Hand-over note after the visit to the stocker builder

The customer is a specialist builder of wafer stockers who sells cranes through regional dealers. They need a telescopic fork that takes a full wafer pod from the crane and sets it on a shelf. They expect to order 120 a year.

**What it must do**
- Carry 15 kg over a stroke of 750 mm. The carriage has a turntable, so it can face either shelf.
- Run at 0.5 m/s loaded, speeding up at 0.5 m/s², and at 0.7 m/s empty, at 1 m/s².
- Land the pod within 0.5 mm of its place, along and across the stroke. At full reach it may sit at most 1 mm lower than at home.
- Stay where it is if power fails, and survive running past either end at full speed.
- Tell the crane, independently of the drive's own position reading, that it is fully home.

**What it must fit**
- Carriage: four M12 bolts, 234 mm apart across the fork and 515 mm along it.
- Pod adapter: a flat face with four M6 threads, 170 mm apart across and 200 mm along.
- Room at home: 700 mm long, 310 mm wide without plugs, and 185 mm from carriage to adapter.
- Mass: 55 kg at most, for the crane's lift.
- Supply: 230 V AC and 24 V DC. The crane's cabinet has room for the drive's electronics.

**Where it works**
- In an ISO class 5 clean room, around the clock. Static charge must not build up under the pod.
- Dealers' technicians have hand tools and no jigs. They must be able to take up wear with the fork on the crane. Bigger repairs may go to a bench.

**Price**
- The customer will pay about EUR 8,500, which leaves us EUR 5,000 for parts and work.

## Design

**What 750 mm of reach asks**

The worst case is a 15 kg pod at full stroke. A single slide short enough for the 700 mm space would leave its base before it had gone 750 mm. I therefore use three stages: a 600 mm base, a 600 mm middle slide that moves 375 mm, and a top slide that moves another 375 mm on it. At full reach 255 mm of the middle slide is still inside the base.

A two-way fork would save the crane a turn. But its middle slide would travel 750 mm in all, more than any rack it can carry, so it would need several linked pinions. The turntable already faces both shelves. I build a one-way fork and close its rear end with covers.

**Making the top slide go twice as far**

A second servo on the middle slide needs a cable that flexes in clean air. With its amplifier I put it at about EUR 1,000 of the 5,000, which counts against it too. An idler gear between two more racks would add two meshes, each with 0.08 mm of play. That brings the play at the pod from 0.30 to 0.46 mm, almost the whole allowance.

Two stainless leaf chains do the job instead. Each runs from an anchor on the base, round a pulley on the middle slide, to the top slide. One pulls out and one pulls home. Unlike a plastic belt, they also conduct static to the earthed base.

The pulleys have a 21 mm tread, only 3.3 chain pitches. That is small for a leaf chain, which usually asks for at least five. The working pull is low: 23 kg × 0.5 m/s² is 12 N, plus rolling friction and the 150 N set by the tension screw.

**Rollers and droop**

At full reach the pod's centre is 550 mm ahead of the foremost base roller, and the rearmost roller still in its track is 195 mm behind that one. With about 8 kg of top slide and 15 kg of middle slide, the moment is about 124 N m. That puts 640 N on the rear pair and 1,010 N on the front pair, or about 500 N a roller.

I use sealed stud rollers, 20 of 22 mm in the walls and 18 of 16 mm in the trough. They run in tracks with 0.1 mm of play. Tilt from that play lowers the pod by 0.1 × 550/195 + 0.1 × 205/179 = 0.40 mm.

Each further 0.1 mm of wear in the base would lower it by another 0.1 × 550/195 = 0.28 mm. So the two base rollers that hold the middle slide's rear down at full reach stand in eccentric collars with 0.5 mm of throw. With the nut loose, a key from outside turns stud and collar until the play is back to 0.1 mm or less.

The tracks must be hard, so the middle slide and top rails are 42CrMo4, milled, hardened and ground. An aluminium trough with steel strips would be lighter, but every strip would have to be lined up.

**Keeping the pod on line**

Rollers don't guide sideways. Eight polyethylene blocks do, two a side in each stage, set by screws to 0.05 mm of play. The base's pairs are 191 mm apart and the trough's 125 mm. Taken out to the pod, that gives just under 0.30 mm each way.

**A drive that fits between the carriage bolts**

The carriage bolts leave room for a body 172 mm wide, with 148 mm inside. A motor in line across the fork, 116 mm long plus a reducer of about 90 mm, would end some 200 mm from the centre. The space allows 155 mm. So motor and reducer lie lengthwise, with a right-angle output.

A 200 W servo of 0.64 N m drives through 32:1 to a 40-tooth pinion of module 2:

- Force at the rack: 0.9 × 0.64 × 32 / 0.040 = 460 N.
- Needed, loaded: about 46 N of rolling friction at 2 %, and 32 N to accelerate with the rotor, plus drag from seals and guides. Empty, at 1 m/s², accelerating takes 33 N.
- Top-slide speed at 3,000 rpm: 0.785 m/s.

The reserve is large, so the amplifier limits torque to 1.3 times rated, or 600 N. The reducer then gives 24 N m of its 44, and its shaft carries 600/cos 20° = 640 N of its 1,000. The teeth sit 9 mm beyond the shaft's middle, so that rating has to be confirmed there.

Pinion and rack are each cut 0.04 mm thin, which is 0.16 mm at the pod. The reducer's 6 arcmin adds 0.14 mm. A shim under the gear housing sets the mesh, which is gauged through a hatch in the left wall.

**Ends of travel and signals**

Past each working end come 5 mm of free travel and a shock absorber with a 12 mm stroke. Slides and pod bring 8 J at full speed, and the motor's push adds 600 N × 12 mm = 7 J. The absorber takes 30 J, which also covers the rotor. The chain then sees 23 × 0.785² / (2 × 0.024) = 295 N. If a chain is off, buffers stop the top slide.

The absorber must also suit the effective load, which is twice the energy over the speed squared. At full speed that is 2 × 15 / 0.39² = about 200 kg loaded and 2 × (3.6 + 7.2) / 0.39² = about 140 kg empty. At the loaded 0.5 m/s it is 2 × (3.3 + 7.2) / 0.25² = about 340 kg. The rotor, at an estimated 0.3 kg cm², adds 0.00003 × (32 / 0.040)² = 19 kg to each. A range of 40 to 200 kg would fall some 160 kg short, so I use absorbers for 140 to 500 kg.

If the motor's torque is cut before the blow, its push is missing. The top slide goes twice as fast, so its mass counts fourfold: the load is 15 + 4 × 8 + 19 = 66 kg empty and 15 + 4 × 23 + 19 = 126 kg loaded. The absorber is too stiff for that and stops the slides harder, though they then bring only about 10 J with the rotor.

The motor has a holding brake. I put no slip coupling after it, because brake and encoder must stay tied to the rack. Three inductive switches read the middle slide. A photocell sees its reflector only when both slides are home, to within about 10 mm.

Motor, switches and all leads stay on the base, so no cable flexes. They end at sockets in the right wall.

**Making 120 a year within the mass**

No piece of our own needs a mould, die or pattern. Walls and feet are milled from mild steel, covers laser cut from stainless sheet, and spacers and roller collars turned. Our own steel pieces that could rust are nickel plated, except the pinion and pulleys.

The top plate, floor plate, bulkheads and gear housing are 6061 aluminium. Together they are about 1,960 cm³, so steel would add 10 kg and break the 55 kg limit. The plate is nickel plated so that it conducts.

**Putting it together, and keeping it going**

The left wall is doweled to the feet and bolted to the bulkheads. The right wall's dowels stand in cross slots, so the bulkheads alone space the walls. The middle slide, with rack, rollers and pulleys, runs in from the front. The drive, built on the floor plate, goes up from below onto two dowels. Rails, chains, top plate and covers follow.

On the crane, the base's guide screws and its two eccentric rollers are reached from outside. The trough's guide screws are reached through the side tracks at full reach, where the front chain screw also lies open. Two discs can lock the middle slide against running out while the rear cover is off.

**Check against the brief**

- Stroke and payload: 750 mm met. 15 kg puts about 500 N on a base roller; to be tested.
- Speed: met, 0.785 m/s available for 0.7. Acceleration is met on the estimated friction, with about 80 N of the 460 N used before drag.
- Landing: to be tested. Play is 0.30 mm along and just under 0.30 mm each way across, and chain stretch comes on top.
- Droop: 0.40 mm from play. Bending and roller give are to be tested.
- Room: met, 636 × 275 × 165 mm of 700 × 310 × 185 mm at home, upper cover included.
- Mass: estimated at 47 to 50 kg, to be weighed.
- Carriage, adapter and supply: met, with holes for M12 at 234 × 515 mm, M6 threads at 170 × 200 mm, a 230 V motor, and brake and sensors for 24 V.
- Power failure: brake fitted, to be tested.
- Overrun: to be tested. The absorbers have energy to spare, and while the motor pushes, the effective loads, about 160 to 360 kg with the rotor, lie within their 140 to 500 kg. With its torque cut they are 66 to 126 kg, below that range. Before release I must find an absorber that spans both, or have its maker approve these loads, and the harder stop must be tested. The buffers for a lost chain need a test too.
- Home signal: met by the home switch and the photocell together.
- Clean room: class 5 to be tested. The static path is there, its resistance to be measured.
- Running around the clock: not shown. The life of chains, rollers and guides has to be worked out and tested.
- Taking up wear on the crane: met for guides, chains and the base's rollers. Missed for the trough's rollers, whose play is fixed, and for the gear mesh, whose shim is changed on the bench. Before release the trough's rollers that hold the top slide's rear down at full reach must get eccentric collars too, with nuts that turn. The band that the guides run on begins 6 mm below the rollers' axis, and the socket for a plain M6 nut, about 14 mm across, would cut 1 mm into it. A nut and wrench that clear the band over the collar's whole throw have to be worked out, and the model doesn't have them. The customer must say whether a new shim may count as a bigger repair.
- Price: not costed. Parts and work for 120 a year must be priced against the EUR 5,000 before release. One servo, bought rollers and no tooling serve it.

In a jam the plate can push with 300 N, which can crush a hand. So an open stocker door ramps the motor down and then cuts its torque. For setting work with the door open, the fork only creeps, at 0.05 m/s and half the rated torque, while a button is held. The plate then pushes with at most 0.5 × 460 / 2 = 115 N, which can still pinch. That stays open: the customer's risk assessment of the crane must say whether the force has to come down.

Weak spots remain: the small pulleys cost chain life, which must be tested. They must also grow, unless the chain's maker approves their size. Motor and reducer are changed on the bench. The top slide must be taken apart to come out, because its rear tie would meet the front pulley.

design.py (build123d, millimetres) builds the pieces and their assembly, and ends with product, the parts list, where each made piece names the folder of its shop programs. Part 1 of 3:

FILE: design.py
"""Three-stage telescopic fork for a wafer stocker. It reaches along +y; the covers close its rear end.

A servo inside the base turns a keyed pinion through a reducer, and the pinion drives a rack under
the middle slide. Two leaf chains, each from the base round a pulley of the middle slide to the top
slide, make the top slide go twice as far.
"""
import math
from collections import namedtuple

from build123d import *


# ---- Travel ----
LENGTH = 600  # base and middle slide
HOME, FULL = -30, 345  # working ends of the middle slide on the base; the top slide's stroke is 750
OVERRUN, ABSORBER_STROKE = 5, 12  # past each working end: free travel, then a shock absorber
TRAVEL = (HOME - OVERRUN - ABSORBER_STROKE, FULL + OVERRUN + ABSORBER_STROKE)
TOP_TRAVEL = (TRAVEL[0] - 2, TRAVEL[1] + 2)  # the top slide meets its own stop only if a chain is off
PAYLOAD_KG = 15

# ---- Base ----
FOOT_W, FOOT_L, FOOT_T, FOOT_R = 275, 85, 15, 12
HOST_HOLE_D, HOST_HOLE_X = 14, 117  # for the M12 bolts of the crane's carriage
FOOT_SCREW_PITCH = 42
BODY_W, WALL_T, WALL_LIP_T = 172, 12, 6.5
WALL_STEP_Z, WALL_TOP_Z, WALL_CORNER, WALL_BEVEL = 107, 144, 4, 1
WALL_X = BODY_W / 2 - WALL_T / 2
INSIDE_X = BODY_W / 2 - WALL_T
BULKHEAD_T, BULKHEAD_Y, BULKHEAD_BOLT_Z = 20, 14, 99
BULKHEAD_SCREW_Z, BULKHEAD_WINDOW = 45, (100, 56)
FLOOR_T, FLOOR_L, FLOOR_SCREW_YS, FLOOR_DOWEL_YS = 8, 429, (110, 205, 300, 395, 490), (160, 440)
COVER_T, COVER_R, COVER_SCREW_SINK = 3, 2, 0.1
LOWER_COVER_Z, LOWER_COVER_H, LOWER_COVER_PITCH = 61, 91, 40
UPPER_COVER_Z, UPPER_COVER_W, UPPER_COVER_H, UPPER_COVER_PITCH = 132, 118, 46, (108, 36)

# ---- Middle slide ----
MIDDLE_Z, MIDDLE_W, MIDDLE_H, MIDDLE_BEVEL, MIDDLE_EDGE = 109, 157, 46.5, 4, 1.2
TROUGH_W, TROUGH_FLOOR = 96, 11
TRACK_PLAY = 0.1  # between a roller and its track
ROOT_R = 1  # in the corners of the trough and of the hardened tracks
TRACK_STOCK, ROOT_LAND = 0.25, 1.5  # ground off each flank of a track, which stays as milled so far from its bottom
LOWER_ROLLER_D, LOWER_ROLLER_Z, GROOVE_X, GROOVE_FLARE = 22, 133.5, 61.5, 3
LOWER_ROLLER_YS = (13, 39, 65, 155, 245, 325, 392, 460, 522, 587)
COLLAR_Y, COLLAR_THROW, ROLLER_COLLAR = LOWER_ROLLER_YS[6], 0.5, (13, 10, 6.3)  # this roller holds the slide's rear down at full reach; its eccentric collar takes up wear
UPPER_ROLLER_D, UPPER_ROLLER_Z, ROLLER_SPACER = 16, 137.5, (9, 6.1, 3)
UPPER_ROLLER_YS = (13, 68, 150, 230, 320, 408, 470, 528, 587)
NUT_TRAP, NUT_TRAP_DEPTH, NUT_TRAP_R = (14, 10.2), 6.5, 3.5  # keeps an upper roller's nut from turning
LOCK_X, LOCK_Z = 71, 114  # tapped holes that take the two loose discs
SPARE_HOLE_Y = 43  # a pair of open tapped holes in each side of the trough
GUIDE_L, GUIDE_H, GUIDE_T, GUIDE_PITCH, GUIDE_NOSE = 34, 10, 9, 22, 1.5
GUIDE_SCREW_L, GUIDE_DOG, GUIDE_PLAY = 25, (5.5, 4), 0.05  # ISO 4028 M8 and its dog point; a stage's side play as set
LOWER_GUIDE_YS, UPPER_GUIDE_YS = (362, 553), (435, 560)  # at the ends of the length that a track always covers
LOWER_GUIDE_Z = 128  # its face runs on the unbroken band of the track's floor, below traps and holes

# ---- Top slide ----
PLATE_Y, PLATE_Z, PLATE_L, PLATE_W, PLATE_T = 52, 157, 595, 190, 8
PLATE_END_W, PLATE_TAPER, PLATE_R, PLATE_EDGE = 182, 34, 8, 0.5
PLATE_SCREW_X, PLATE_SCREW_END, PLATE_SCREW_PITCH, PLATE_SCREW_SINK = 28.5, 13.5, 71, 0.3
RAIL_X, RAIL_W, RAIL_H, RAIL_SETBACK, RAIL_EDGE = 23.5, 23, 35.5, 3, 0.5
RAIL_WEB, RAIL_FLARE, RAIL_FLARE_R, RAIL_END_PITCH = 6.5, 2, 2, (15, 25.4)
RAIL_L = PLATE_L - 2 * RAIL_SETBACK
TIE_Y, TIE_L, TIE_W, TIE_EAR, TIE_H, TIE_LUG_W = 66.5, 24, 66, 5, 23, 13  # from the plate's end
TIE_LUG_L, TIE_DOG_H = 14, 17
LOAD_Y, ADAPTER_PITCH = 395, (170, 200)  # middle of the load, and the M6 holes for the pod's adapter round it
DISC_D, DISC_T = 23, 3.5

# ---- Chains ----
LANE_X, PULLEY_Y, PULLEY_Z = 15.5, 46, 126.5
FRONT_PULLEY_Y = LENGTH - 20
PULLEY_D, PULLEY_TREAD_D, PULLEY_W, PULLEY_RIM = 25.5, 21, 12, 2
PULLEY_BEARING, PULLEY_SPACER, PULLEY_PIN_HEAD = (8, 16, 5), (10.5, 8.1, 2), (10.5, 1.2)
BRACKET_W, BRACKET_R, BRACKET_NOSE, BRACKET_TAIL_T, BRACKET_TAIL_L = 15, 12.3, 13, 6, 59
BRACKET_SCREW_YS, BRACKET_DOWEL_Y = (25, 47), 54.5  # from the pulley's axis
CHAIN_PITCH, CHAIN_H, CHAIN_WAIST, CHAIN_LEAF, CHAIN_PIN_D = 6.35, 5.4, 4.2, 1.2, 2.5
CHAIN_R = (PULLEY_TREAD_D + CHAIN_H) / 2
LEAF_PITCH = CHAIN_LEAF + 0.05
CHAIN_GROOVE_W, CHAIN_GROOVE_DEPTH, PULLEY_WINDOW = 13, 7.8, (14, 32.5)  # the window's end keeps the chain on its pulley, and clears plates up to 6 high
CLEVIS_W, CLEVIS_SLOT, CLEVIS_DEPTH, CLEVIS_NOSE = 8, 1.4, 6.5, 3.2  # a slot for each leaf of an end link, with a finger between them
ANCHOR_W, ANCHOR_L, ANCHOR_T, ANCHOR_POST_L, ANCHOR_PITCH = 42, 50, 12, 12, 36
FORK_H, FORK_L = 10, 25  # clevis at a chain's upper end
CHAIN_LINKS, END_LINKS = (147, 93), 3  # return and reach chain: odd numbers, so that both ends are links of two leaves
ANCHOR_Y, FORK_GAP = 448, 17.5  # the anchor's place and the gap from tie to clevis suit these lengths, and leave 6 to take up
SERVICE_Y, SERVICE_WINDOW = 150, (45, 40)  # a window in the trough's floor that opens the anchor's pins near full reach

# ---- Drive ----
MODULE, TEETH, GEAR_W, BACKLASH = 2, 40, 14, 0.04  # pinion and rack are each so much thinner: 0.16 of play at the top plate
PITCH, PITCH_R = math.pi * MODULE, MODULE * TEETH / 2
RACK_X, RACK_Y, RACK_TEETH, RACK_H, RACK_SEAT = -33, 54, 86, 14, 2
RACK_L = RACK_TEETH * PITCH
RACK_SCREW_YS, RACK_DOWEL_Y = (30, 150, 270, 390, 510), 330  # its seat lines the rack up, and one dowel takes the thrust
RACK_NOTCH_W, RACK_NOTCH_Z = 18, 95
DRIVE_Y, DRIVE_Z = RACK_Y + 60.5 * PITCH, MIDDLE_Z + RACK_SEAT - RACK_H + MODULE - PITCH_R  # under the rack over the whole travel
HUB_D, HUB_L = 28, 17
HOUSING_X, HOUSING_W, HOUSING_L, HOUSING_H, SHIM_T = -4, 20, 120, 76, 1
HOUSING_SCREW_YS, HOUSING_DOWEL_Y = (-52, -28, 28, 52), 40
FRAME, RATIO, EFFICIENCY, MOTOR_NM, MOTOR_RPM = 60, 32, 0.9, 0.64, 3000
TORQUE_LIMIT = 1.3  # times the rated torque, set in the amplifier; nothing slips between encoder and rack
REDUCER_SPIGOT_D, REDUCER_PCD, REDUCER_AXIS_X, REDUCER_INPUT_Y = 40, 52, 43, 88
SHAFT_D, SHAFT_SHOULDER, SHAFT_L, KEY = 14, 5, 30, (5, 22)
MOTOR_L, MOTOR_PCD, MOTOR_SPIGOT_D, MOTOR_PLUG_YS = 116, 70, 50, (60, 104)
HATCH_Z, HATCH, HATCH_WINDOW = 74, (126, 64), (100, 56)  # in the left wall, to gauge and grease the mesh

# ---- Stops, sensors and sockets ----
DOG_X, DOG_L, DOG_W, DOG_H, DOG_PITCH = 40, 40, 14, 18, 24
DOG_Y = (LENGTH - HOME - FULL) / 2
# An overrun at full speed and load brings 17 J with the motor's push; over the absorber's stroke that is 300 N in a chain.
ABSORBER_D, ABSORBER_L, ABSORBER_ROD_D, ABSORBER_NUT, ABSORBER_Z = 14, 70, 5, (17, 5), 97
ABSORBER_YS = (DOG_Y - DOG_L / 2 + TRAVEL[0], DOG_Y + DOG_L / 2 + TRAVEL[1])  # their faces, which are the hard stops
BUFFER_D, BUFFER_L, BUFFER_Z = 12, 10, 145
STOP_W, STOP_H, STOP_PITCH = 14, 31, 14
STOP_Y = PLATE_Y + (PLATE_L + sum(TOP_TRAVEL)) / 2
STOP_L = PLATE_L - 2 * (TIE_Y - TIE_L / 2 + TIE_LUG_L + BUFFER_L) - (TOP_TRAVEL[1] - TOP_TRAVEL[0])
FLAG_X, FLAG_Y, FLAG_L, FLAG_W, FLAG_H, FLAG_PITCH = -60, 190, 36, 25, 8, 24
SENSOR_X, FLAG_SCREW_X = FLAG_X + 6, FLAG_X - 6.5  # the sensors read an unbroken strip beside the flag's screws
SENSOR_GAP, SENSOR_L, TRIP = 2, 35, 1  # the flag's edge trips an end sensor so far before the working end
SENSOR_YS = (FLAG_Y - FLAG_L / 2 + HOME + TRIP, FLAG_Y + 120, FLAG_Y + FLAG_L / 2 + FULL - TRIP)  # home, on the way, full reach
PHOTOCELL_Y, PHOTOCELL, PHOTOCELL_PITCH = SERVICE_Y + HOME, (36, 20, 12), 26  # looks up through the service window
REFLECTOR_Y, REFLECTOR = PHOTOCELL_Y - 2 * HOME, (16, 16, 0.5)  # under the top plate: in the beam only when both slides are home
HOLDER_Z, HOLDER_T, HOLDER_L, HOLDER_REACH, HOLDER_LEG, HOLDER_PITCH, HOLDER_SLOT = 82, 2, 40, 28, 22, 24, (22, 8.3)
PANEL_Y, PANEL_Z, PANEL, PANEL_T, PANEL_PITCH, PANEL_WINDOW = 145, 55, (126, 56), 3, (114, 44), (102, 40)
POWER_SOCKET, SIGNAL_SOCKETS = (31, 20), ((-3, 16), (-34, 16))  # place along the panel, thread
JUNCTION_AT, JUNCTION_PITCH, EARTH_AT = (-32, 107), 76, (52, 215)
SENSOR_LEAD_D, CLIP_YS, CLIP_Z = 3, (505, 385, 265), 34  # clips that keep the front sensor's lead off the pinion

# ---- Holes ----
# Metric screws: pitch, clearance hole, counterbore, and the head of ISO 10642.
Metric = namedtuple("Metric", "pitch clear bore cone")
METRIC = {3: Metric(0.5, 3.4, 6.5, 6.72), 4: Metric(0.7, 4.5, 8, 8.96), 5: Metric(0.8, 5.5, 10, 11.2), 6: Metric(1, 6.6, 11, 13.44), 8: Metric(1.25, 9, 15, 17.92)}
METRIC[ABSORBER_D] = Metric(1.5, None, None, None)  # the shock absorbers' fine thread
# kind: plain, flat-bottomed, reamed, tapped, countersunk or counterbored; way points into the piece; sink is the depth of a head's seat.
Holes = namedtuple("Holes", "kind size points way depth through sink", defaults=(False, 0))
MOUTH = 0.4  # lead-in chamfer of tapped and reamed holes
DOWEL_PRESS, CHAIN_PIN_PLAY = 0.02, 0.02  # a hole that keeps its dowel is reamed so much under size, one for a chain pin so much over
DOWEL_SLOT = (1, 0.03)  # of two dowels in line, one stands in a slot that is so much longer and wider than it
POINT = math.tan(math.radians(20))  # of a 140 degree drill
UP, DOWN, LEFT, RIGHT, FORE, AFT = (0, 0, 1), (0, 0, -1), (-1, 0, 0), (1, 0, 0), (0, 1, 0), (0, -1, 0)
BASED = (Align.CENTER, Align.CENTER, Align.MIN)
SIDES = (-1, 1)


def pilot_of(holes):
    """Diameter and depth of the drill that goes ahead of a tap or reamer."""
    if holes.kind == "tapped":
        pitch = METRIC[holes.size].pitch
        return holes.size - pitch, holes.depth + 1.5 * pitch + 0.1
    return round(holes.size - 0.2, 1), holes.depth + 0.6


def slot_for(dowel_d):
    """Length and width of a dowel's slot."""
    return [dowel_d + more for more in DOWEL_SLOT]


def cut_holes(groups):
    for holes in groups:
        cleared = holes.kind in ("countersunk", "counterbored")
        r = (METRIC[holes.size].clear if cleared else holes.size) / 2
        with Locations(*[Plane(origin=point, z_dir=holes.way) for point in holes.points]):
            Cylinder(r, holes.depth, align=BASED, mode=Mode.SUBTRACT)
            if holes.kind == "counterbored":
                Cylinder(METRIC[holes.size].bore / 2, holes.sink, align=BASED, mode=Mode.SUBTRACT)
            elif holes.kind != "plain" or holes.sink:
                mouth = METRIC[holes.size].cone / 2 + holes.sink if cleared else r + (holes.sink or MOUTH)
                Cone(mouth, r, mouth - r, align=BASED, mode=Mode.SUBTRACT)
            if not holes.through and holes.kind != "flat-bottomed":
                d, depth = pilot_of(holes)
                Cylinder(d / 2, depth, align=BASED, mode=Mode.SUBTRACT)
                with Locations((0, 0, depth)):
                    Cone(d / 2, 0, d / 2 * POINT, align=BASED, mode=Mode.SUBTRACT)


def block(xs, ys, zs, mode=Mode.ADD):
    """A box between two values of x, of y and of z."""
    with Locations(tuple(sum(span) / 2 for span in (xs, ys, zs))):
        Box(*(abs(b - a) for a, b in (xs, ys, zs)), mode=mode)


def turned(profile, mode=Mode.ADD):
    """Revolves (radius, z) points about z."""
    with BuildSketch(Plane.XZ, mode=Mode.PRIVATE) as section:
        Polygon(*profile, align=None)
    revolve(section.sketch, Axis.Z, mode=mode)


def ring(outer, bore, z0, z1, edge=0.0):
    """(radius, z) points of a ring, its four edges chamfered by edge."""
    a, b = bore / 2, outer / 2
    if not edge:
        return [(a, z0), (b, z0), (b, z1), (a, z1)]
    return [(a + edge, z0), (b - edge, z0), (b, z0 + edge), (b, z1 - edge), (b - edge, z1), (a + edge, z1), (a, z1 - edge), (a, z0 + edge)]


def both(half):
    return (-half, half)


def pairs(centres, pitch):
    return [centre + side * pitch / 2 for centre in centres for side in SIDES]


def square(circle):
    """Four points on a bolt circle, at 45 degrees."""
    return [(a * circle / 8**0.5, b * circle / 8**0.5) for a in SIDES for b in SIDES]


def cut_track(floor_x, mouth_x, centre_z, height):
    """Takes a roller track, open toward +x, out of a section."""
    depth, at_floor = mouth_x - floor_x + ROOT_R, (Align.MIN, Align.CENTER)
    with BuildSketch(mode=Mode.PRIVATE) as track:
        with Locations((floor_x, centre_z)):
            RectangleRounded(depth, height - 2 * TRACK_STOCK, ROOT_R, align=at_floor)
        with Locations((floor_x + ROOT_LAND, centre_z)):
            Rectangle(depth, height, align=at_floor)
    add(track.sketch, mode=Mode.SUBTRACT)


def cut_flares(floor_x, mouth_x, centre_z, height, flare, length, corner=0):
    """45 degree lead-ins for the rollers at both ends of a track; a lip stays at the track's mouth."""
    out, rise = math.copysign(1, mouth_x - floor_x), flare / 2**0.5
    for end_y, inward in ((0, 1), (length, -1)):
        for flank in SIDES:
            across = Vector(0, inward, flank).normalized()
            plane = Plane(origin=(floor_x, end_y, centre_z + flank * height / 2), x_dir=(out, 0, 0), z_dir=Vector(out, 0, 0).cross(across))
            width = abs(mouth_x - floor_x)
            with BuildSketch(plane, mode=Mode.PRIVATE) as lead_in:
                Polygon((0, -1), (width + 1, -1), (width - rise, rise), (0, rise), align=None)
                if corner:
                    fillet(lead_in.vertices().group_by(Axis.X)[0].sort_by(Axis.Y)[-1], corner)
            extrude(lead_in.sketch, amount=flare + 2, both=True, mode=Mode.SUBTRACT)


# ================= Base =================
FOOT_YS = (FOOT_L / 2, LENGTH - FOOT_L / 2)
BULKHEAD_YS = (BULKHEAD_Y, LENGTH - BULKHEAD_Y)
FOOT_SCREW_SINK = 7
FOOT_HOLES = [
    Holes("plain", HOST_HOLE_D, [(x, 0, FOOT_T) for x in both(HOST_HOLE_X)], DOWN, FOOT_T, True, 0.6),
    Holes("counterbored", 6, [(x, y, 0) for x in both(WALL_X) for y in both(FOOT_SCREW_PITCH / 2)], UP, FOOT_T, True, FOOT_SCREW_SINK),
    Holes("reamed", 6, [(-WALL_X, 0, FOOT_T)], DOWN, FOOT_T, True),
]
FOOT_SLOT, FOOT_SLOT_DEPTH = (WALL_X, 0), 9  # the right wall's dowel stands in a cross slot, so that the bulkheads alone space the walls
FOOT_EDGE = 0.6


def make_foot():
    with BuildPart() as foot:
        with BuildSketch():
            RectangleRounded(FOOT_W, FOOT_L, FOOT_R)
        extrude(amount=FOOT_T)
        chamfer(foot.edges().group_by(Axis.Z)[-1], FOOT_EDGE)
        cut_holes(FOOT_HOLES)
        with BuildSketch(Plane.XY.offset(FOOT_T)):
            with Locations(FOOT_SLOT):
                SlotOverall(*slot_for(6))
        extrude(amount=-FOOT_SLOT_DEPTH, mode=Mode.SUBTRACT)
        chamfer(foot.edges(Select.LAST).group_by(Axis.Z)[-1], MOUTH)
    return foot.part


WALL_H, WALL_STEP = WALL_TOP_Z - FOOT_T, WALL_STEP_Z - FOOT_T
LOWER_COVER_ZS = [LOWER_COVER_Z + k * LOWER_COVER_PITCH for k in (-1, 0, 1)]
PANEL_SCREWS = [(a, b) for a in both(PANEL_PITCH[0] / 2) for b in both(PANEL_PITCH[1] / 2)]
HOLDER_SCREW_Z = HOLDER_Z - HOLDER_LEG + 7
WALL_WINDOWS, WALL_WINDOW_R = {-1: (DRIVE_Y, HATCH_Z, HATCH_WINDOW), 1: (PANEL_Y, PANEL_Z, PANEL_WINDOW)}, 9


def wall_holes(side):
    """The origin lies in the middle of the wall's thickness, at its lower rear edge."""
    face, inward = side * WALL_T / 2, (-side, 0, 0)
    window_y, window_z, _ = WALL_WINDOWS[side]
    holes = [
        Holes("reamed", 10, [(face, y, LOWER_ROLLER_Z - FOOT_T) for y in LOWER_ROLLER_YS if y != COLLAR_Y], inward, WALL_LIP_T, True),
        Holes("tapped", 8, [(face, y, LOWER_GUIDE_Z - FOOT_T) for y in pairs(LOWER_GUIDE_YS, GUIDE_PITCH)], inward, WALL_LIP_T, True),
        Holes("plain", METRIC[8].clear, [(face, y, BULKHEAD_BOLT_Z - FOOT_T) for y in BULKHEAD_YS], inward, WALL_T, True),
        Holes("countersunk", 6, [(face, y, BULKHEAD_SCREW_Z - FOOT_T) for y in BULKHEAD_YS], inward, WALL_T, True),
        Holes("tapped", 6, [(0, y, 0) for y in pairs(FOOT_YS, FOOT_SCREW_PITCH)], UP, 14),
        Holes("reamed", 6 - DOWEL_PRESS, [(0, y, 0) for y in FOOT_YS + FLOOR_DOWEL_YS * (side < 0)], UP, 9),
        Holes("tapped", 5, [(0, y, 0) for y in FLOOR_SCREW_YS], UP, 10),
        Holes("tapped", 3, [(0, 0, z - FOOT_T) for z in LOWER_COVER_ZS], FORE, 6),
        Holes("tapped", 3, [(0, LENGTH, z - FOOT_T) for z in LOWER_COVER_ZS], AFT, 6),
        Holes("tapped", 4, [(face, window_y + a, window_z + b - FOOT_T) for a, b in PANEL_SCREWS], inward, 7),
        Holes("reamed", ROLLER_COLLAR[0], [(face, COLLAR_Y - COLLAR_THROW, LOWER_ROLLER_Z - FOOT_T)], inward, WALL_LIP_T, True, 0.2),
    ]
    if side < 0:
        screws = [(y, HOLDER_SCREW_Z) for y in pairs(SENSOR_YS, HOLDER_PITCH)] + [(y, CLIP_Z) for y in CLIP_YS]
        holes.append(Holes("tapped", 4, [(-face, y, z - FOOT_T) for y, z in screws], LEFT, 7.5))
    return holes


def wall(side):
    lip = side * (WALL_T / 2 - WALL_LIP_T)
    window_y, window_z, window = WALL_WINDOWS[side]
    with BuildPart() as part:
        with BuildSketch(Plane.XZ):
            Polygon((side * WALL_T / 2, 0), (side * WALL_T / 2, WALL_H), (lip + side * WALL_BEVEL, WALL_H), (lip, WALL_H - WALL_BEVEL),
                    (lip, WALL_STEP), (-side * WALL_T / 2, WALL_STEP), (-side * WALL_T / 2, 0), align=None)
        extrude(amount=LENGTH, dir=FORE)
        with BuildSketch(Plane.YZ):
            with Locations((0, WALL_H), (LENGTH, WALL_H)):
                RegularPolygon(WALL_CORNER, 4)
            with Locations((window_y, window_z - FOOT_T)):
                RectangleRounded(*window, WALL_WINDOW_R)
        extrude(amount=WALL_T, both=True, mode=Mode.SUBTRACT)
        cut_holes(wall_holes(side))
    return part.part


def make_left_wall():
    return wall(-1)


def make_right_wall():
    return wall(1)


BULKHEAD_WINDOW_Z, BULKHEAD_WINDOW_R, RACK_NOTCH_R = 42, 10, 5.5
BULKHEAD_HOLES = [
    Holes("tapped", ABSORBER_D, [(DOG_X, BULKHEAD_T / 2, ABSORBER_Z - FOOT_T)], AFT, BULKHEAD_T, True),
    *[Holes("tapped", 8, [(side * INSIDE_X, 0, BULKHEAD_BOLT_Z - FOOT_T)], (-side, 0, 0), 20) for side in SIDES],
    *[Holes("tapped", 6, [(side * INSIDE_X, 0, BULKHEAD_SCREW_Z - FOOT_T)], (-side, 0, 0), 15) for side in SIDES],
]


def make_bulkhead():
    """Cross spacer between the walls; the rack passes through its notch."""
    with BuildPart() as bulkhead:
        with BuildSketch(Plane.XZ):
            Rectangle(2 * INSIDE_X, WALL_STEP, align=(Align.CENTER, Align.MIN))
            with Locations((0, BULKHEAD_WINDOW_Z)):
                RectangleRounded(*BULKHEAD_WINDOW, BULKHEAD_WINDOW_R, mode=Mode.SUBTRACT)
            with Locations((RACK_X, RACK_NOTCH_Z - FOOT_T - 2)):
                RectangleRounded(RACK_NOTCH_W, 30, RACK_NOTCH_R, align=(Align.CENTER, Align.MIN), mode=Mode.SUBTRACT)
        extrude(amount=BULKHEAD_T / 2, both=True)
        cut_holes(BULKHEAD_HOLES)
    return bulkhead.part


FLOOR_Y, HOUSING_MID_X = LENGTH / 2, HOUSING_X - HOUSING_W / 2
JUNCTION_SCREWS = [(JUNCTION_AT[0], JUNCTION_AT[1] + JUNCTION_PITCH * k) for k in (0, 1)]
PHOTOCELL_SCREWS = [(x, PHOTOCELL_Y) for x in both(PHOTOCELL_PITCH / 2)]
# The left wall and the gear housing each have their front dowel in a hole and their rear one in a slot
FLOOR_SLOTS, FLOOR_DOWELS = zip([(HOUSING_MID_X, DRIVE_Y + y - FLOOR_Y) for y in both(HOUSING_DOWEL_Y)], [(-WALL_X, y - FLOOR_Y) for y in FLOOR_DOWEL_YS])
FLOOR_HOLES = [
    Holes("countersunk", 5, [(x, y - FLOOR_Y, 0) for x in both(WALL_X) for y in FLOOR_SCREW_YS], UP, FLOOR_T, True),
    Holes("countersunk", 6, [(HOUSING_MID_X, DRIVE_Y + y - FLOOR_Y, 0) for y in HOUSING_SCREW_YS], UP, FLOOR_T, True),
    Holes("reamed", 6, [(x, y, FLOOR_T) for x, y in FLOOR_DOWELS], DOWN, FLOOR_T, True),
    Holes("tapped", 4, [(x, y - FLOOR_Y, 0) for x, y in (*JUNCTION_SCREWS, *PHOTOCELL_SCREWS, EARTH_AT)], UP, FLOOR_T, True),
]


def make_floor_plate():
    """Closes the base between the feet and carries the drive; two dowels in the left wall locate it."""
    with BuildPart() as floor:
        Box(BODY_W, FLOOR_L, FLOOR_T, align=BASED)
        cut_holes(FLOOR_HOLES)
        with BuildSketch():
            with Locations(*FLOOR_SLOTS):
                SlotOverall(*slot_for(6), rotation=90)
        extrude(amount=FLOOR_T, mode=Mode.SUBTRACT)
        chamfer(floor.edges(Select.LAST).group_by(Axis.Z)[-1], MOUTH)
    return floor.part


# The covers lie in their own xy plane, with the outer face up.
LOWER_COVER_HOLES = [Holes("countersunk", 3, [(x, z - LOWER_COVER_Z, COVER_T) for x in both(WALL_X) for z in LOWER_COVER_ZS], DOWN, COVER_T, True, COVER_SCREW_SINK)]
UPPER_COVER_SCREWS = [(x, z) for x in both(UPPER_COVER_PITCH[0] / 2) for z in both(UPPER_COVER_PITCH[1] / 2)]
UPPER_COVER_HOLES = [Holes("countersunk", 3, [(x, z, COVER_T) for x, z in UPPER_COVER_SCREWS], DOWN, COVER_T, True, COVER_SCREW_SINK)]


def make_rear_cover():
    with BuildPart() as cover:
        with BuildSketch():
            RectangleRounded(BODY_W, LOWER_COVER_H, COVER_R)
        extrude(amount=COVER_T)
        cut_holes(LOWER_COVER_HOLES)
    return cover.part


def make_front_cover():
    """With a notch for the rack"""
    with BuildPart() as cover:
        with BuildSketch():
            RectangleRounded(BODY_W, LOWER_COVER_H, COVER_R)
            with Locations((-RACK_X, RACK_NOTCH_Z - LOWER_COVER_Z)):
                RectangleRounded(RACK_NOTCH_W, 30, COVER_R, align=(Align.CENTER, Align.MIN), mode=Mode.SUBTRACT)
        extrude(amount=COVER_T)
        cut_holes(LOWER_COVER_HOLES)
    return cover.part


def make_upper_cover():
    """Closes the trough, so the top slide leaves by the front only."""
    with BuildPart() as cover:
        with BuildSketch():
            RectangleRounded(UPPER_COVER_W, UPPER_COVER_H, COVER_R)
        extrude(amount=COVER_T)
        cut_holes(UPPER_COVER_HOLES)
    return cover.part


PANEL_R, SOCKET_PLAY = 4, 0.3


def make_socket_panel():
    with BuildPart() as panel:
        with BuildSketch():
            RectangleRounded(*PANEL, PANEL_R)
            with Locations(*PANEL_SCREWS):
                Circle(METRIC[4].clear / 2, mode=Mode.SUBTRACT)
            for place, thread in (POWER_SOCKET, *SIGNAL_SOCKETS):
                with Locations((place, 0)):
                    Circle((thread + SOCKET_PLAY) / 2, mode=Mode.SUBTRACT)
        extrude(amount=PANEL_T)
    return panel.part


def make_hatch_cover():
    with BuildPart() as cover:
        with BuildSketch():
            RectangleRounded(*HATCH, PANEL_R)
            with Locations(*PANEL_SCREWS):
                Circle(METRIC[4].clear / 2, mode=Mode.SUBTRACT)
        extrude(amount=PANEL_T)
    return cover.part


HOLDER_BEND_R, HOLDER_SLOT_X = 2, SENSOR_X + INSIDE_X


def make_sensor_holder():
    """An angle on the left wall; the sensor slides in its slot until it just trips. The origin is the outer corner."""
    with BuildPart() as holder:
        with BuildSketch(Plane.XZ) as section:
            Polygon((0, 0), (0, -HOLDER_LEG), (HOLDER_T, -HOLDER_LEG), (HOLDER_T, -HOLDER_T), (HOLDER_REACH, -HOLDER_T), (HOLDER_REACH, 0), align=None)
            fillet(section.vertices().sort_by_distance((HOLDER_T, -HOLDER_T, 0))[0], HOLDER_BEND_R)
            fillet(section.vertices().sort_by_distance((0, 0, 0))[0], HOLDER_BEND_R + HOLDER_T)
        extrude(amount=HOLDER_L / 2, both=True)
        with BuildSketch():
            with Locations((HOLDER_SLOT_X, 0)):
                SlotOverall(*HOLDER_SLOT, rotation=90)
        extrude(amount=-HOLDER_T, mode=Mode.SUBTRACT)
        cut_holes([Holes("plain", METRIC[4].clear, [(0, y, HOLDER_SCREW_Z - HOLDER_Z) for y in both(HOLDER_PITCH / 2)], RIGHT, HOLDER_T, True)])
    return holder.part


def make_roller_collar():
    """Eccentric, and glued onto a base roller's stud. A key in the stud turns both, which raises or lowers the roller; its nut locks them.

    It is shorter than its hole, so that the nut clamps the wall. The origin lies on the stud's axis."""
    outer, bore, length = ROLLER_COLLAR
    with BuildPart() as collar:
        with Locations((-COLLAR_THROW, 0, 0)):
            Cylinder(outer / 2, length, align=BASED)
        Cylinder(bore / 2, length, align=BASED, mode=Mode.SUBTRACT)
    return collar.part


GUIDE_GRIP = 0.1
GUIDE_HOLES = [Holes("flat-bottomed", GUIDE_DOG[0] - GUIDE_GRIP, [(x, 0, 0) for x in both(GUIDE_PITCH / 2)], UP, GUIDE_DOG[1])]


def make_guide_block():
    """Side guide, pushed onto the dog points of two screws that set its play from outside and take up its wear.

    Its top face slides on the floor of a roller track, which never leaves it."""
    with BuildPart() as guide:
        Box(GUIDE_L, GUIDE_H, GUIDE_T, align=BASED)
        chamfer(guide.edges().group_by(Axis.Z)[-1], GUIDE_NOSE)
        cut_holes(GUIDE_HOLES)
    return guide.part


# ================= Middle slide =================
GROOVE_H = LOWER_ROLLER_D + TRACK_PLAY
GROOVE_Z = LOWER_ROLLER_Z - MIDDLE_Z
WEB_T, NUT_SEAT_X = GROOVE_X - TROUGH_W / 2, GROOVE_X - NUT_TRAP_DEPTH
PULLEYS = ((-1, PULLEY_Y), (1, FRONT_PULLEY_Y))  # side of the lane, and place along the slide
PULLEY_WINDOW_R, SERVICE_WINDOW_R = 3.5, 5.5
SERVICE_WINDOW_YS = (SERVICE_Y, ANCHOR_Y)  # the second lies over the anchor while the fork is put together
RACK_SEAT_W, RACK_SEAT_RUNOUT, RACK_SEAT_R = GEAR_W + 0.1, 7, 5.5
BRACKET_SCREWS = [y - side * reach for side, y in PULLEYS for reach in BRACKET_SCREW_YS]
BRACKET_DOWELS = [y - side * BRACKET_DOWEL_Y for side, y in PULLEYS]
MIDDLE_HOLES = [
    *[Holes("reamed", 6, [(side * NUT_SEAT_X, y, UPPER_ROLLER_Z - MIDDLE_Z) for y in UPPER_ROLLER_YS], (-side, 0, 0), WEB_T - NUT_TRAP_DEPTH, True) for side in SIDES],
    *[Holes("tapped", 8, [(side * GROOVE_X, y, UPPER_ROLLER_Z - MIDDLE_Z) for y in pairs(UPPER_GUIDE_YS, GUIDE_PITCH)], (-side, 0, 0), WEB_T, True) for side in SIDES],
    Holes("countersunk", 5, [(RACK_X, RACK_Y + y, TROUGH_FLOOR) for y in RACK_SCREW_YS], DOWN, TROUGH_FLOOR - RACK_SEAT, True),
    Holes("reamed", 5 - DOWEL_PRESS, [(RACK_X, RACK_Y + RACK_DOWEL_Y, RACK_SEAT)], UP, TROUGH_FLOOR - RACK_SEAT, True),
    Holes("tapped", 5, [(0, y, 0) for y in BRACKET_SCREWS] + [(DOG_X, y, 0) for y in pairs([DOG_Y], DOG_PITCH)], UP, TROUGH_FLOOR, True),
    Holes("reamed", 5 - DOWEL_PRESS, [(0, y, 0) for y in BRACKET_DOWELS] + [(DOG_X, DOG_Y, 0)], UP, TROUGH_FLOOR, True),
    Holes("countersunk", 5, [(0, y, 0) for y in pairs([STOP_Y], STOP_PITCH)], UP, TROUGH_FLOOR, True),
    Holes("tapped", 4, [(FLAG_SCREW_X, y, 0) for y in pairs([FLAG_Y], FLAG_PITCH)], UP, 8),
    *[Holes("tapped", 6, [(side * GROOVE_X, y, UPPER_ROLLER_Z - MIDDLE_Z) for y in pairs([SPARE_HOLE_Y], GUIDE_PITCH)], (-side, 0, 0), WEB_T, True) for side in SIDES],
    Holes("tapped", 3, [(x, 0, UPPER_COVER_Z + z - MIDDLE_Z) for x, z in UPPER_COVER_SCREWS], FORE, 6),
    Holes("tapped", 5, [(x, 0, LOCK_Z - MIDDLE_Z) for x in both(LOCK_X)], FORE, 14, False, 0.6),
]


def make_middle_slide():
    """One milled trough, with a roller track in each outer face. The origin is the middle of its lower rear edge.

    The edges of both ends, of the tracks' lips and of the chain grooves are broken 0.3 on the mill.
    """
    outer, inner = MIDDLE_W / 2, TROUGH_W / 2
    with BuildPart() as slide:
        with BuildSketch(Plane.XZ) as section:
            Polygon((0, 0), (outer - MIDDLE_EDGE, 0), (outer, MIDDLE_EDGE), (outer, MIDDLE_H - MIDDLE_BEVEL), (outer - MIDDLE_BEVEL, MIDDLE_H),
                    (inner + MIDDLE_EDGE, MIDDLE_H), (inner, MIDDLE_H - MIDDLE_EDGE), (inner, TROUGH_FLOOR), (0, TROUGH_FLOOR), align=None)
            fillet(section.vertices().sort_by_distance((inner, TROUGH_FLOOR, 0))[0], ROOT_R)
            cut_track(GROOVE_X, outer, GROOVE_Z, GROOVE_H)
            with Locations((LANE_X, 0)):  # the chains' lower runs lie in these grooves
                Rectangle(CHAIN_GROOVE_W, CHAIN_GROOVE_DEPTH, align=(Align.CENTER, Align.MIN), mode=Mode.SUBTRACT)
            mirror(about=Plane.YZ)
        extrude(amount=LENGTH, dir=FORE)
        with BuildSketch():
            with Locations(*[(side * LANE_X, y) for side, y in PULLEYS]):
                RectangleRounded(*PULLEY_WINDOW, PULLEY_WINDOW_R)
            with Locations(*[(0, y) for y in SERVICE_WINDOW_YS]):
                RectangleRounded(*SERVICE_WINDOW, SERVICE_WINDOW_R)
        extrude(amount=TROUGH_FLOOR, mode=Mode.SUBTRACT)
        with BuildSketch():
            with Locations((RACK_X, RACK_Y - RACK_SEAT_RUNOUT)):
                RectangleRounded(RACK_SEAT_W, LENGTH, RACK_SEAT_R, align=(Align.CENTER, Align.MIN))
        extrude(amount=RACK_SEAT, mode=Mode.SUBTRACT)
        for side in SIDES:
            cut_flares(side * GROOVE_X, side * outer, GROOVE_Z, GROOVE_H, GROOVE_FLARE, LENGTH)
            with BuildSketch(Plane.YZ.offset(side * NUT_SEAT_X)):
                with Locations(*[(y, UPPER_ROLLER_Z - MIDDLE_Z) for y in UPPER_ROLLER_YS]):
                    RectangleRounded(*NUT_TRAP, NUT_TRAP_R)
            extrude(amount=side * NUT_TRAP_DEPTH, mode=Mode.SUBTRACT)
        cut_holes(MIDDLE_HOLES)
    return slide.part


FLANK = math.tan(math.radians(20))
RACK_HOLES = [
    Holes("tapped", 5, [(0, y, 0) for y in RACK_SCREW_YS], DOWN, 6.3),
    Holes("reamed", 5, [(0, RACK_DOWEL_Y, 0)], DOWN, 6.3),
]


def make_rack():
    """Teeth down; the origin is the middle of the back's rear edge, and a gap lies half a pitch from it."""
    line, gap = MODULE - RACK_H, (PITCH / 2 + BACKLASH) / 2
    tip, root = gap + MODULE * FLANK, gap - 1.25 * MODULE * FLANK
    one_gap = ((-tip, -RACK_H), (-root, line + 1.25 * MODULE), (root, line + 1.25 * MODULE), (tip, -RACK_H))
    with BuildPart() as rack:
        with BuildSketch(Plane.YZ.offset(-GEAR_W / 2)):
            Polygon((0, 0), (0, -RACK_H), *[((k + 0.5) * PITCH + y, z) for k in range(RACK_TEETH) for y, z in one_gap], (RACK_L, -RACK_H), (RACK_L, 0), align=None)
        extrude(amount=GEAR_W, dir=RIGHT)
        cut_holes(RACK_HOLES)
    return rack.part


def spacer(outer, bore, length):
    with BuildPart() as part:
        turned(ring(outer, bore, 0, length))
    return part.part


def make_roller_spacer():
    return spacer(*ROLLER_SPACER)


DOG_SINK, FLAG_SINK = 6, 4.5
DOG_HOLES = [
    Holes("counterbored", 5, [(0, y, 0) for y in both(DOG_PITCH / 2)], UP, DOG_H, True, DOG_SINK),
    Holes("reamed", 5, [(0, 0, DOG_H)], DOWN, DOG_H, True),
]
FLAG_HOLES = [Holes("counterbored", 4, [(FLAG_SCREW_X - FLAG_X, y, 0) for y in both(FLAG_PITCH / 2)], UP, FLAG_H, True, FLAG_SINK)]
STOP_Z = MIDDLE_Z + TROUGH_FLOOR
STOP_HOLES = [
    Holes("tapped", 5, [(0, y, 0) for y in both(STOP_PITCH / 2)], UP, 11),
    Holes("tapped", 4, [(0, -STOP_L / 2, BUFFER_Z - STOP_Z)], FORE, STOP_L, True),
]


def make_stop_dog():
    """Meets a shock absorber with each end; a dowel takes the blow."""
    with BuildPart() as dog:
        Box(DOG_W, DOG_L, DOG_H, align=BASED)
        cut_holes(DOG_HOLES)
    return dog.part


def make_flag():
    with BuildPart() as flag:
        Box(FLAG_W, FLAG_L, FLAG_H, align=BASED)
        cut_holes(FLAG_HOLES)
    return flag.part


def make_top_stop():
    """A post in the trough with a buffer on each end, for the dogs of the two chain ties."""
    with BuildPart() as stop:
        Box(STOP_W, STOP_L, STOP_H, align=BASED)
        cut_holes(STOP_HOLES)
    return stop.part


# ================= Chain drive =================
BRACKET_BASE = MIDDLE_Z + TROUGH_FLOOR - PULLEY_Z
BRACKET_NOSE_Z, BRACKET_NOSE_BEVEL, BRACKET_FILLET = 7, 2.5, 3.5
BRACKET_HOLES = [
    Holes("reamed", PULLEY_BEARING[0], [(BRACKET_W / 2, 0, 0)], LEFT, BRACKET_W, True),
    Holes("plain", METRIC[5].clear, [(0, y, BRACKET_BASE) for y in BRACKET_SCREW_YS], UP, BRACKET_TAIL_T, True),
    Holes("reamed", 5, [(0, BRACKET_DOWEL_Y, BRACKET_BASE)], UP, BRACKET_TAIL_T, True),
]


def bracket_outline():
    """In (y, z) about the pulley's axis: round boss, bevelled nose, and a tail for the screws."""
    tail = BRACKET_BASE + BRACKET_TAIL_T
    with BuildSketch(mode=Mode.PRIVATE) as outline:
        Circle(BRACKET_R)
        with Locations((0, BRACKET_BASE)):
            Rectangle(2 * BRACKET_R, BRACKET_R, align=(Align.CENTER, Align.MAX), mode=Mode.SUBTRACT)
        Polygon((-BRACKET_NOSE, BRACKET_BASE), (BRACKET_TAIL_L, BRACKET_BASE), (BRACKET_TAIL_L, tail), (0, tail), (0, BRACKET_NOSE_Z),
                (BRACKET_NOSE_BEVEL - BRACKET_NOSE, BRACKET_NOSE_Z), (-BRACKET_NOSE, BRACKET_NOSE_Z - BRACKET_NOSE_BEVEL), align=None)
        fillet(outline.vertices().sort_by_distance((BRACKET_R, tail, 0))[0], BRACKET_FILLET)
    return outline.sketch


def make_pulley_bracket():
    with BuildPart() as bracket:
        extrude(Plane.YZ * bracket_outline(), amount=BRACKET_W / 2, both=True)
        cut_holes(BRACKET_HOLES)
    return bracket.part


SEAT_PRESS = 0.01  # M7: the outer rings turn under the load


def seats(bearing, width):
    """(radius, z) points of a bore for two bearings, with a shoulder between them, from z = width down to 0."""
    _, outer, wide = bearing
    r, lip = (outer - SEAT_PRESS) / 2, outer / 2 - 1
    return [(r + MOUTH, width), (r, width - MOUTH), (r, width - wide), (lip, width - wide), (lip, wide), (r, wide), (r, MOUTH), (r + MOUTH, 0)]


PULLEY_EDGE, PULLEY_FILLET = 0.4, 0.5


def make_pulley():
    rim, tread, e = PULLEY_D / 2, PULLEY_TREAD_D / 2, PULLEY_EDGE
    with BuildPart() as pulley:
        turned([(rim - e, 0), (rim, e), (rim, PULLEY_RIM), (tread, PULLEY_RIM), (tread, PULLEY_W - PULLEY_RIM), (rim, PULLEY_W - PULLEY_RIM),
                (rim, PULLEY_W - e), (rim - e, PULLEY_W), *seats(PULLEY_BEARING, PULLEY_W)])
        fillet([edge for edge in pulley.edges().filter_by(GeomType.CIRCLE) if math.isclose(edge.radius, tread)], PULLEY_FILLET)
    return pulley.part


def make_pulley_spacer():
    return spacer(*PULLEY_SPACER)


# A headed pin: head, shank, the length that it grips, the groove of its DIN 6799 clip, and what stands beyond.
Pin = namedtuple("Pin", "head_d head_t d grip groove_d groove_w end")
END_FLOAT = 0.1
PULLEY_PIN = Pin(*PULLEY_PIN_HEAD, PULLEY_BEARING[0] - 0.01, PULLEY_W + PULLEY_SPACER[2] + BRACKET_W + END_FLOAT, 6, 0.75, 1.3)
CHAIN_PIN = Pin(4, 0.8, CHAIN_PIN_D, CLEVIS_W + END_FLOAT, 1.9, 0.55, 0.8)


def headed_pin(pin):
    r, groove, tip = pin.d / 2, pin.grip + pin.groove_w, pin.grip + pin.groove_w + pin.end
    with BuildPart() as part:
        turned([(0, -pin.head_t), (pin.head_d / 2, -pin.head_t), (pin.head_d / 2, 0), (r, 0), (r, pin.grip), (pin.groove_d / 2, pin.grip),
                (pin.groove_d / 2, groove), (r, groove), (r, tip - MOUTH), (r - MOUTH, tip), (0, tip)])
    return part.part


def make_pulley_pin():
    return headed_pin(PULLEY_PIN)


HOUSING_Z = FOOT_T + SHIM_T
HOUSING_TOP = HOUSING_Z + HOUSING_H
ANCHOR_PIN_Z = PULLEY_Z - CHAIN_R - HOUSING_TOP
ANCHOR_H = ANCHOR_PIN_Z + CHAIN_H / 2
ANCHOR_PIN_Y = ANCHOR_POST_L / 2 - CLEVIS_NOSE
ANCHOR_SCREWS = [(HOUSING_MID_X, y) for y in both(ANCHOR_PITCH / 2)]
ANCHOR_HOLES = [
    Holes("countersunk", 5, [(x, y, ANCHOR_T) for x, y in ANCHOR_SCREWS], DOWN, ANCHOR_T, True),
    *[Holes("reamed", CHAIN_PIN_D + CHAIN_PIN_PLAY, [(side * (LANE_X + CLEVIS_W / 2), side * ANCHOR_PIN_Y, ANCHOR_PIN_Z)], (-side, 0, 0), CLEVIS_W, True, 0.2) for side in SIDES],
]


def make_base_anchor():
    """Holds the lower end of each chain: two three-fingered posts that reach into the grooves of the middle slide."""
    with BuildPart() as anchor:
        Box(ANCHOR_W, ANCHOR_L, ANCHOR_T, align=BASED)
        with Locations(*[(x, 0, 0) for x in both(LANE_X)]):
            Box(CLEVIS_W, ANCHOR_POST_L, ANCHOR_H, align=BASED)
        with Locations(*[(x, 0, ANCHOR_H - CLEVIS_DEPTH) for x in pairs(both(LANE_X), 2 * LEAF_PITCH)]):
            Box(CLEVIS_SLOT, ANCHOR_POST_L, CLEVIS_DEPTH, align=BASED, mode=Mode.SUBTRACT)
        cut_holes(ANCHOR_HOLES)
    return anchor.part


FORK_HOLES = [
    Holes("reamed", CHAIN_PIN_D + CHAIN_PIN_PLAY, [(CLEVIS_W / 2, 0, CLEVIS_NOSE)], LEFT, CLEVIS_W, True, 0.2),
    Holes("tapped", 5, [(0, 0, FORK_L)], DOWN, 15),
]


def make_chain_clevis():
    """Holds the upper end of a chain; a screw through the tie draws it to 150 N, and two nuts lock it. The origin is the middle of its mouth.

    The front screw lies open at full reach, and takes up the slack of both chains; the rear one is set before the plate goes on.
    To change the chains, the plate is unscrewed, which opens both clevises; the anchor's pins are drawn through the service window.
    """
    with BuildPart() as clevis:
        Box(CLEVIS_W, FORK_H, FORK_L, align=BASED)
        with Locations(*[(x, 0, 0) for x in both(LEAF_PITCH)]):
            Box(CLEVIS_SLOT, FORK_H, CLEVIS_DEPTH, align=BASED, mode=Mode.SUBTRACT)
        cut_holes(FORK_HOLES)
    return clevis.part


# ================= Top slide =================
PLATE_SCREW_YS = [PLATE_SCREW_END, *[PLATE_SCREW_END + (k + 0.5) * PLATE_SCREW_PITCH for k in range(8)], PLATE_L - PLATE_SCREW_END]
PLATE_DOWEL_YS = (PLATE_SCREW_END + PLATE_SCREW_PITCH, PLATE_L - PLATE_SCREW_END - PLATE_SCREW_PITCH)
PLATE_DOWEL_MOUTH, PLATE_DOWEL_DEPTH = 0.2, 8  # lead-in of the plate's dowel holes; how deep a dowel sits in its rail
# Each rail's front dowel stands in a slot, which also lets the aluminium plate grow on the steel rails
PLATE_SLOTS = [(x, PLATE_DOWEL_YS[1]) for x in both(PLATE_SCREW_X)]
PLATE_HOLES = [
    Holes("countersunk", 5, [(x, y, PLATE_T) for x in both(PLATE_SCREW_X) for y in PLATE_SCREW_YS], DOWN, PLATE_T, True, PLATE_SCREW_SINK),
    Holes("reamed", 5, [(x, PLATE_DOWEL_YS[0], PLATE_T) for x in both(PLATE_SCREW_X)], DOWN, PLATE_T, True, PLATE_DOWEL_MOUTH),
    Holes("tapped", 6, [(x, y, PLATE_T) for x in both(ADAPTER_PITCH[0] / 2) for y in pairs([LOAD_Y], ADAPTER_PITCH[1])], DOWN, PLATE_T, True),
]


def plate_outline():
    half = [(PLATE_END_W / 2, 0), (PLATE_W / 2, PLATE_TAPER), (PLATE_W / 2, PLATE_L - PLATE_TAPER), (PLATE_END_W / 2, PLATE_L)]
    with BuildSketch(mode=Mode.PRIVATE) as outline:
        Polygon(*half, *[(-x, y) for x, y in reversed(half)], align=None)
        ends = outline.vertices().group_by(Axis.Y)
        fillet(ends[0] + ends[-1], PLATE_R)
    return outline.sketch


def make_top_plate():
    with BuildPart() as plate:
        extrude(plate_outline(), amount=PLATE_T)
        rims = plate.edges().group_by(Axis.Z)
        chamfer(rims[0] + rims[-1], PLATE_EDGE)
        cut_holes(PLATE_HOLES)
        with BuildSketch():
            with Locations(*PLATE_SLOTS):
                SlotOverall(*slot_for(5), rotation=90)
        extrude(amount=PLATE_T, mode=Mode.SUBTRACT)
        chamfer(plate.edges(Select.LAST).group_by(Axis.Z)[-1], PLATE_DOWEL_MOUTH)
    return plate.part


CHANNEL_H, CHANNEL_Z = UPPER_ROLLER_D + TRACK_PLAY, UPPER_ROLLER_Z - PLATE_Z
TIE_YS = (TIE_Y, PLATE_L - TIE_Y)
TIE_SCREWS = [(x, y) for x in both(RAIL_X + 4) for y in both(6)]
TIE_SEAT = (TIE_W / 2 - RAIL_X + 5, TIE_L + 0.1)  # how far a tie's seat reaches into the rail, and its length
TIE_SEAT_R, RAIL_END_SINK = 4.5, 0.7
RAIL_END_HOLES = [(RAIL_W / 2 + x, CHANNEL_Z + z) for x in both(RAIL_END_PITCH[0] / 2) for z in both(RAIL_END_PITCH[1] / 2)]
RAIL_HOLES = [
    Holes("tapped", 5, [(PLATE_SCREW_X - RAIL_X, y - RAIL_SETBACK, 0) for y in PLATE_SCREW_YS], DOWN, 9.5),
    Holes("reamed", 5 - DOWEL_PRESS, [(PLATE_SCREW_X - RAIL_X, y - RAIL_SETBACK, 0) for y in PLATE_DOWEL_YS], DOWN, PLATE_DOWEL_DEPTH + 0.3),
    Holes("tapped", 3, [(x - RAIL_X, tie + y - RAIL_SETBACK, -TIE_EAR) for tie in TIE_YS for x, y in TIE_SCREWS if x > 0], DOWN, 6.5),
    Holes("tapped", 3, [(x, 0, z) for x, z in RAIL_END_HOLES], FORE, 5, False, RAIL_END_SINK),
    Holes("tapped", 3, [(x, RAIL_L, z) for x, z in RAIL_END_HOLES], AFT, 5, False, RAIL_END_SINK),
]

def make_top_rail():
    """A channel that opens outward, the same at both ends. The origin is the upper inner rear corner.

    The edges of both ends and of the track's lips are broken 0.3 on the mill.
    """
    with BuildPart() as rail:
        with BuildSketch(Plane.XZ) as section:
            Rectangle(RAIL_W, RAIL_H, align=(Align.MIN, Align.MAX))
            chamfer(section.vertices(), RAIL_EDGE)
            cut_track(RAIL_WEB, RAIL_W, CHANNEL_Z, CHANNEL_H)
        extrude(amount=RAIL_L, dir=FORE)
        cut_flares(RAIL_WEB, RAIL_W, CHANNEL_Z, CHANNEL_H, RAIL_FLARE, RAIL_L, RAIL_FLARE_R)
        with BuildSketch():  # seats of the two ties
            with Locations(*[(0, y - RAIL_SETBACK) for y in TIE_YS]):
                RectangleRounded(2 * TIE_SEAT[0], TIE_SEAT[1], TIE_SEAT_R)
        extrude(amount=-TIE_EAR, mode=Mode.SUBTRACT)
        cut_holes(RAIL_HOLES)
    return rail.part


UPPER_RUN_Z = PULLEY_Z + CHAIN_R
TIE_LUG_X, TIE_LUG_YS = RAIL_X - 0.2, (-TIE_L / 2, TIE_LUG_L - TIE_L / 2)
TIE_HOLES = [
    Holes("countersunk", 3, [(x, y, 0) for x, y in TIE_SCREWS], DOWN, TIE_EAR, True, 0.3),
    Holes("plain", METRIC[5].clear, [(LANE_X, -TIE_L / 2, UPPER_RUN_Z - PLATE_Z)], FORE, TIE_LUG_L, True),
]


def make_chain_tie():
    """Lies in the rails' seats under the plate. Its lug takes one tension screw; the dog beside it passes over the pulleys' brackets and meets the top stop."""
    with BuildPart() as tie:
        block(both(TIE_W / 2), both(TIE_L / 2), (-TIE_EAR, 0))
        block((TIE_LUG_X - TIE_LUG_W, TIE_LUG_X), TIE_LUG_YS, (-TIE_H, 0))
        block((-STOP_W / 2, TIE_LUG_X), TIE_LUG_YS, (-TIE_DOG_H, 0))
        cut_holes(TIE_HOLES)
    return tie.part


DISC_HOLES = [Holes("countersunk", 5, [(0, 0, DISC_T)], DOWN, DISC_T, True)]


def make_clamp_disc():
    """One holds the pinion on its shaft. With the rear cover off, two more lap the walls' ends and keep the middle slide from running out"""
    with BuildPart() as disc:
        Cylinder(DISC_D / 2, DISC_T, align=BASED)
        cut_holes(DISC_HOLES)
    return disc.part


# ================= Drive =================
GEAR_D, PINION_L, ROOT_FILLET = MODULE * (TEETH + 2), HUB_L + GEAR_W, 0.6
KEYWAY_TO = SHAFT_D / 2 + 2.3  # DIN 6885 keyway for a 14 mm shaft


def gear_outline():
    """Involute teeth of 20 degrees, one of them on +x."""
    base, root, tip = PITCH_R * math.cos(math.radians(20)), PITCH_R - 1.25 * MODULE, GEAR_D / 2
    involute = lambda r: math.tan(math.acos(base / r)) - math.acos(base / r)
    half = lambda r: (PITCH / 2 - BACKLASH) / (2 * PITCH_R) + involute(PITCH_R) - involute(r)
    polar = lambda r, a: (r * math.cos(a), r * math.sin(a))
    start = max(base, root + ROOT_FILLET)
    radii, step = [start + (tip - start) * (k / 5) ** 1.5 for k in range(6)], 2 * math.pi / TEETH
    foot = half(start) + ROOT_FILLET / root
    with BuildSketch(mode=Mode.PRIVATE) as outline:
        with BuildLine():
            for a in (k * step for k in range(TEETH)):
                for way in SIDES:
                    Spline(polar(root, a + way * foot), *[polar(r, a + way * half(r)) for r in radii])
                ThreePointArc(polar(tip, a - half(tip)), polar(tip, a), polar(tip, a + half(tip)))
                ThreePointArc(polar(root, a + foot), polar(root, a + step / 2), polar(root, a + step - foot))
        make_face()
    return outline.sketch


def make_pinion():
    """Keyed to the reducer's shaft, and clamped against its shoulder, which lies at z = 0. Its teeth are cut last, in pre-hardened bar, so that they run true."""
    bore = SHAFT_D / 2
    with BuildPart() as pinion:
        extrude(Plane.XY.offset(HUB_L) * gear_outline(), amount=GEAR_W)
        Cylinder(HUB_D / 2, HUB_L, align=BASED)
        turned([(0, 0), (bore + MOUTH, 0), (bore, MOUTH), (bore, PINION_L), (0, PINION_L)], Mode.SUBTRACT)
        block((0, KEYWAY_TO), both(KEY[0] / 2), (0, PINION_L), Mode.SUBTRACT)
    return pinion.part


# Housing: x = 0 is the face for the reducer, y = 0 the pinion's axis, z = 0 the underside.
AXIS_Z, SPIGOT_LEAD, REDUCER_SCREW_SINK = DRIVE_Z - HOUSING_Z, 0.6, 12
HOUSING_HOLES = [
    Holes("counterbored", 5, [(-HOUSING_W, y, AXIS_Z + z) for y, z in square(REDUCER_PCD)], RIGHT, HOUSING_W, True, REDUCER_SCREW_SINK),
    Holes("tapped", 6, [(-HOUSING_W / 2, y, 0) for y in HOUSING_SCREW_YS], UP, 13),
    Holes("reamed", 6 - DOWEL_PRESS, [(-HOUSING_W / 2, y, 0) for y in both(HOUSING_DOWEL_Y)], UP, 9),
    Holes("tapped", 5, [(x - HOUSING_X, ANCHOR_Y + y - DRIVE_Y, HOUSING_H) for x, y in ANCHOR_SCREWS], DOWN, 9.3),
]


def make_gear_housing():
    """Seats the reducer round the pinion's hub, and carries the chains' anchor."""
    with BuildPart() as housing:
        block((-HOUSING_W, 0), both(HOUSING_L / 2), (0, HOUSING_H))
        cut_holes([Holes("plain", REDUCER_SPIGOT_D, [(0, 0, AXIS_Z)], LEFT, HOUSING_W, True, SPIGOT_LEAD), *HOUSING_HOLES])
    return housing.part


def make_mesh_shim():
    """Under the housing. It is picked from 0.8 to 1.2 thick to raise or lower the pinion to its backlash, and stays with the drive."""
    with BuildPart() as shim:
        with BuildSketch():
            Rectangle(HOUSING_W, HOUSING_L)
            with Locations(*[(0, y) for y in (*HOUSING_SCREW_YS, *both(HOUSING_DOWEL_Y))]):
                Circle(METRIC[6].clear / 2, mode=Mode.SUBTRACT)
        extrude(amount=SHIM_T)
    return shim.part


# ================= Bought parts =================
KEY_AF = {3: (2, 2.5), 4: (2.5, 3), 5: (3, 4), 6: (4, 5)}  # socket of a countersunk and of a cap screw


def hexagon(across, z0, z1, mode=Mode.ADD):
    with BuildSketch(Plane.XY.offset(z0), mode=Mode.PRIVATE) as section:
        RegularPolygon(across / 2, 6, major_radius=False)
    extrude(section.sketch, amount=z1 - z0, mode=mode)


def shank(d, length):
    return [(0, -length), (0.4 * d, -length), (d / 2, 0.1 * d - length)]


def make_countersunk_screw(d, length, head_d=None):
    head = (head_d or METRIC[d].cone) / 2
    with BuildPart() as screw:
        turned([*shank(d, length), (d / 2, d / 2 - head), (head, 0), (0, 0)])
        hexagon(KEY_AF[d][0], -0.45 * d, 0, Mode.SUBTRACT)
    return screw.part


def make_cap_screw(d, length):
    head = {4: 7, 5: 8.5, 6: 10}[d] / 2
    with BuildPart() as screw:
        turned([*shank(d, length), (d / 2, 0), (head, 0), (head, 0.9 * d), (0.9 * head, d), (0, d)])
        hexagon(KEY_AF[d][1], 0.45 * d, d, Mode.SUBTRACT)
    return screw.part


def make_guide_screw():
    """z = 0 is the shoulder behind the dog point, which stands toward +z."""
    (dog_d, dog_l), r = GUIDE_DOG, 4
    length = GUIDE_SCREW_L - dog_l
    with BuildPart() as screw:
        turned([*shank(2 * r, length), (r, -0.6), (r - 0.6, 0), (dog_d / 2, 0), (dog_d / 2, dog_l), (0, dog_l)])
        hexagon(r, -length, 5 - length, Mode.SUBTRACT)
    return screw.part


def chamfered_hexagon(across, height, bore):
    corner = across / 3**0.5
    edge = (corner - across / 2) * 0.8
    hexagon(across, 0, height)
    turned([(bore / 2, 0), (across / 2, 0), (corner + 0.01, edge), (corner + 0.01, height - edge), (across / 2, height), (bore / 2, height)], Mode.INTERSECT)


def make_hex_bolt(d, length, across, height):
    with BuildPart() as bolt:
        chamfered_hexagon(across, height, 0)
        turned([*shank(d, length), (d / 2, 0), (0, 0)])
    return bolt.part


def make_nut(d, across, height):
    with BuildPart() as nut:
        chamfered_hexagon(across, height, d)
    return nut.part
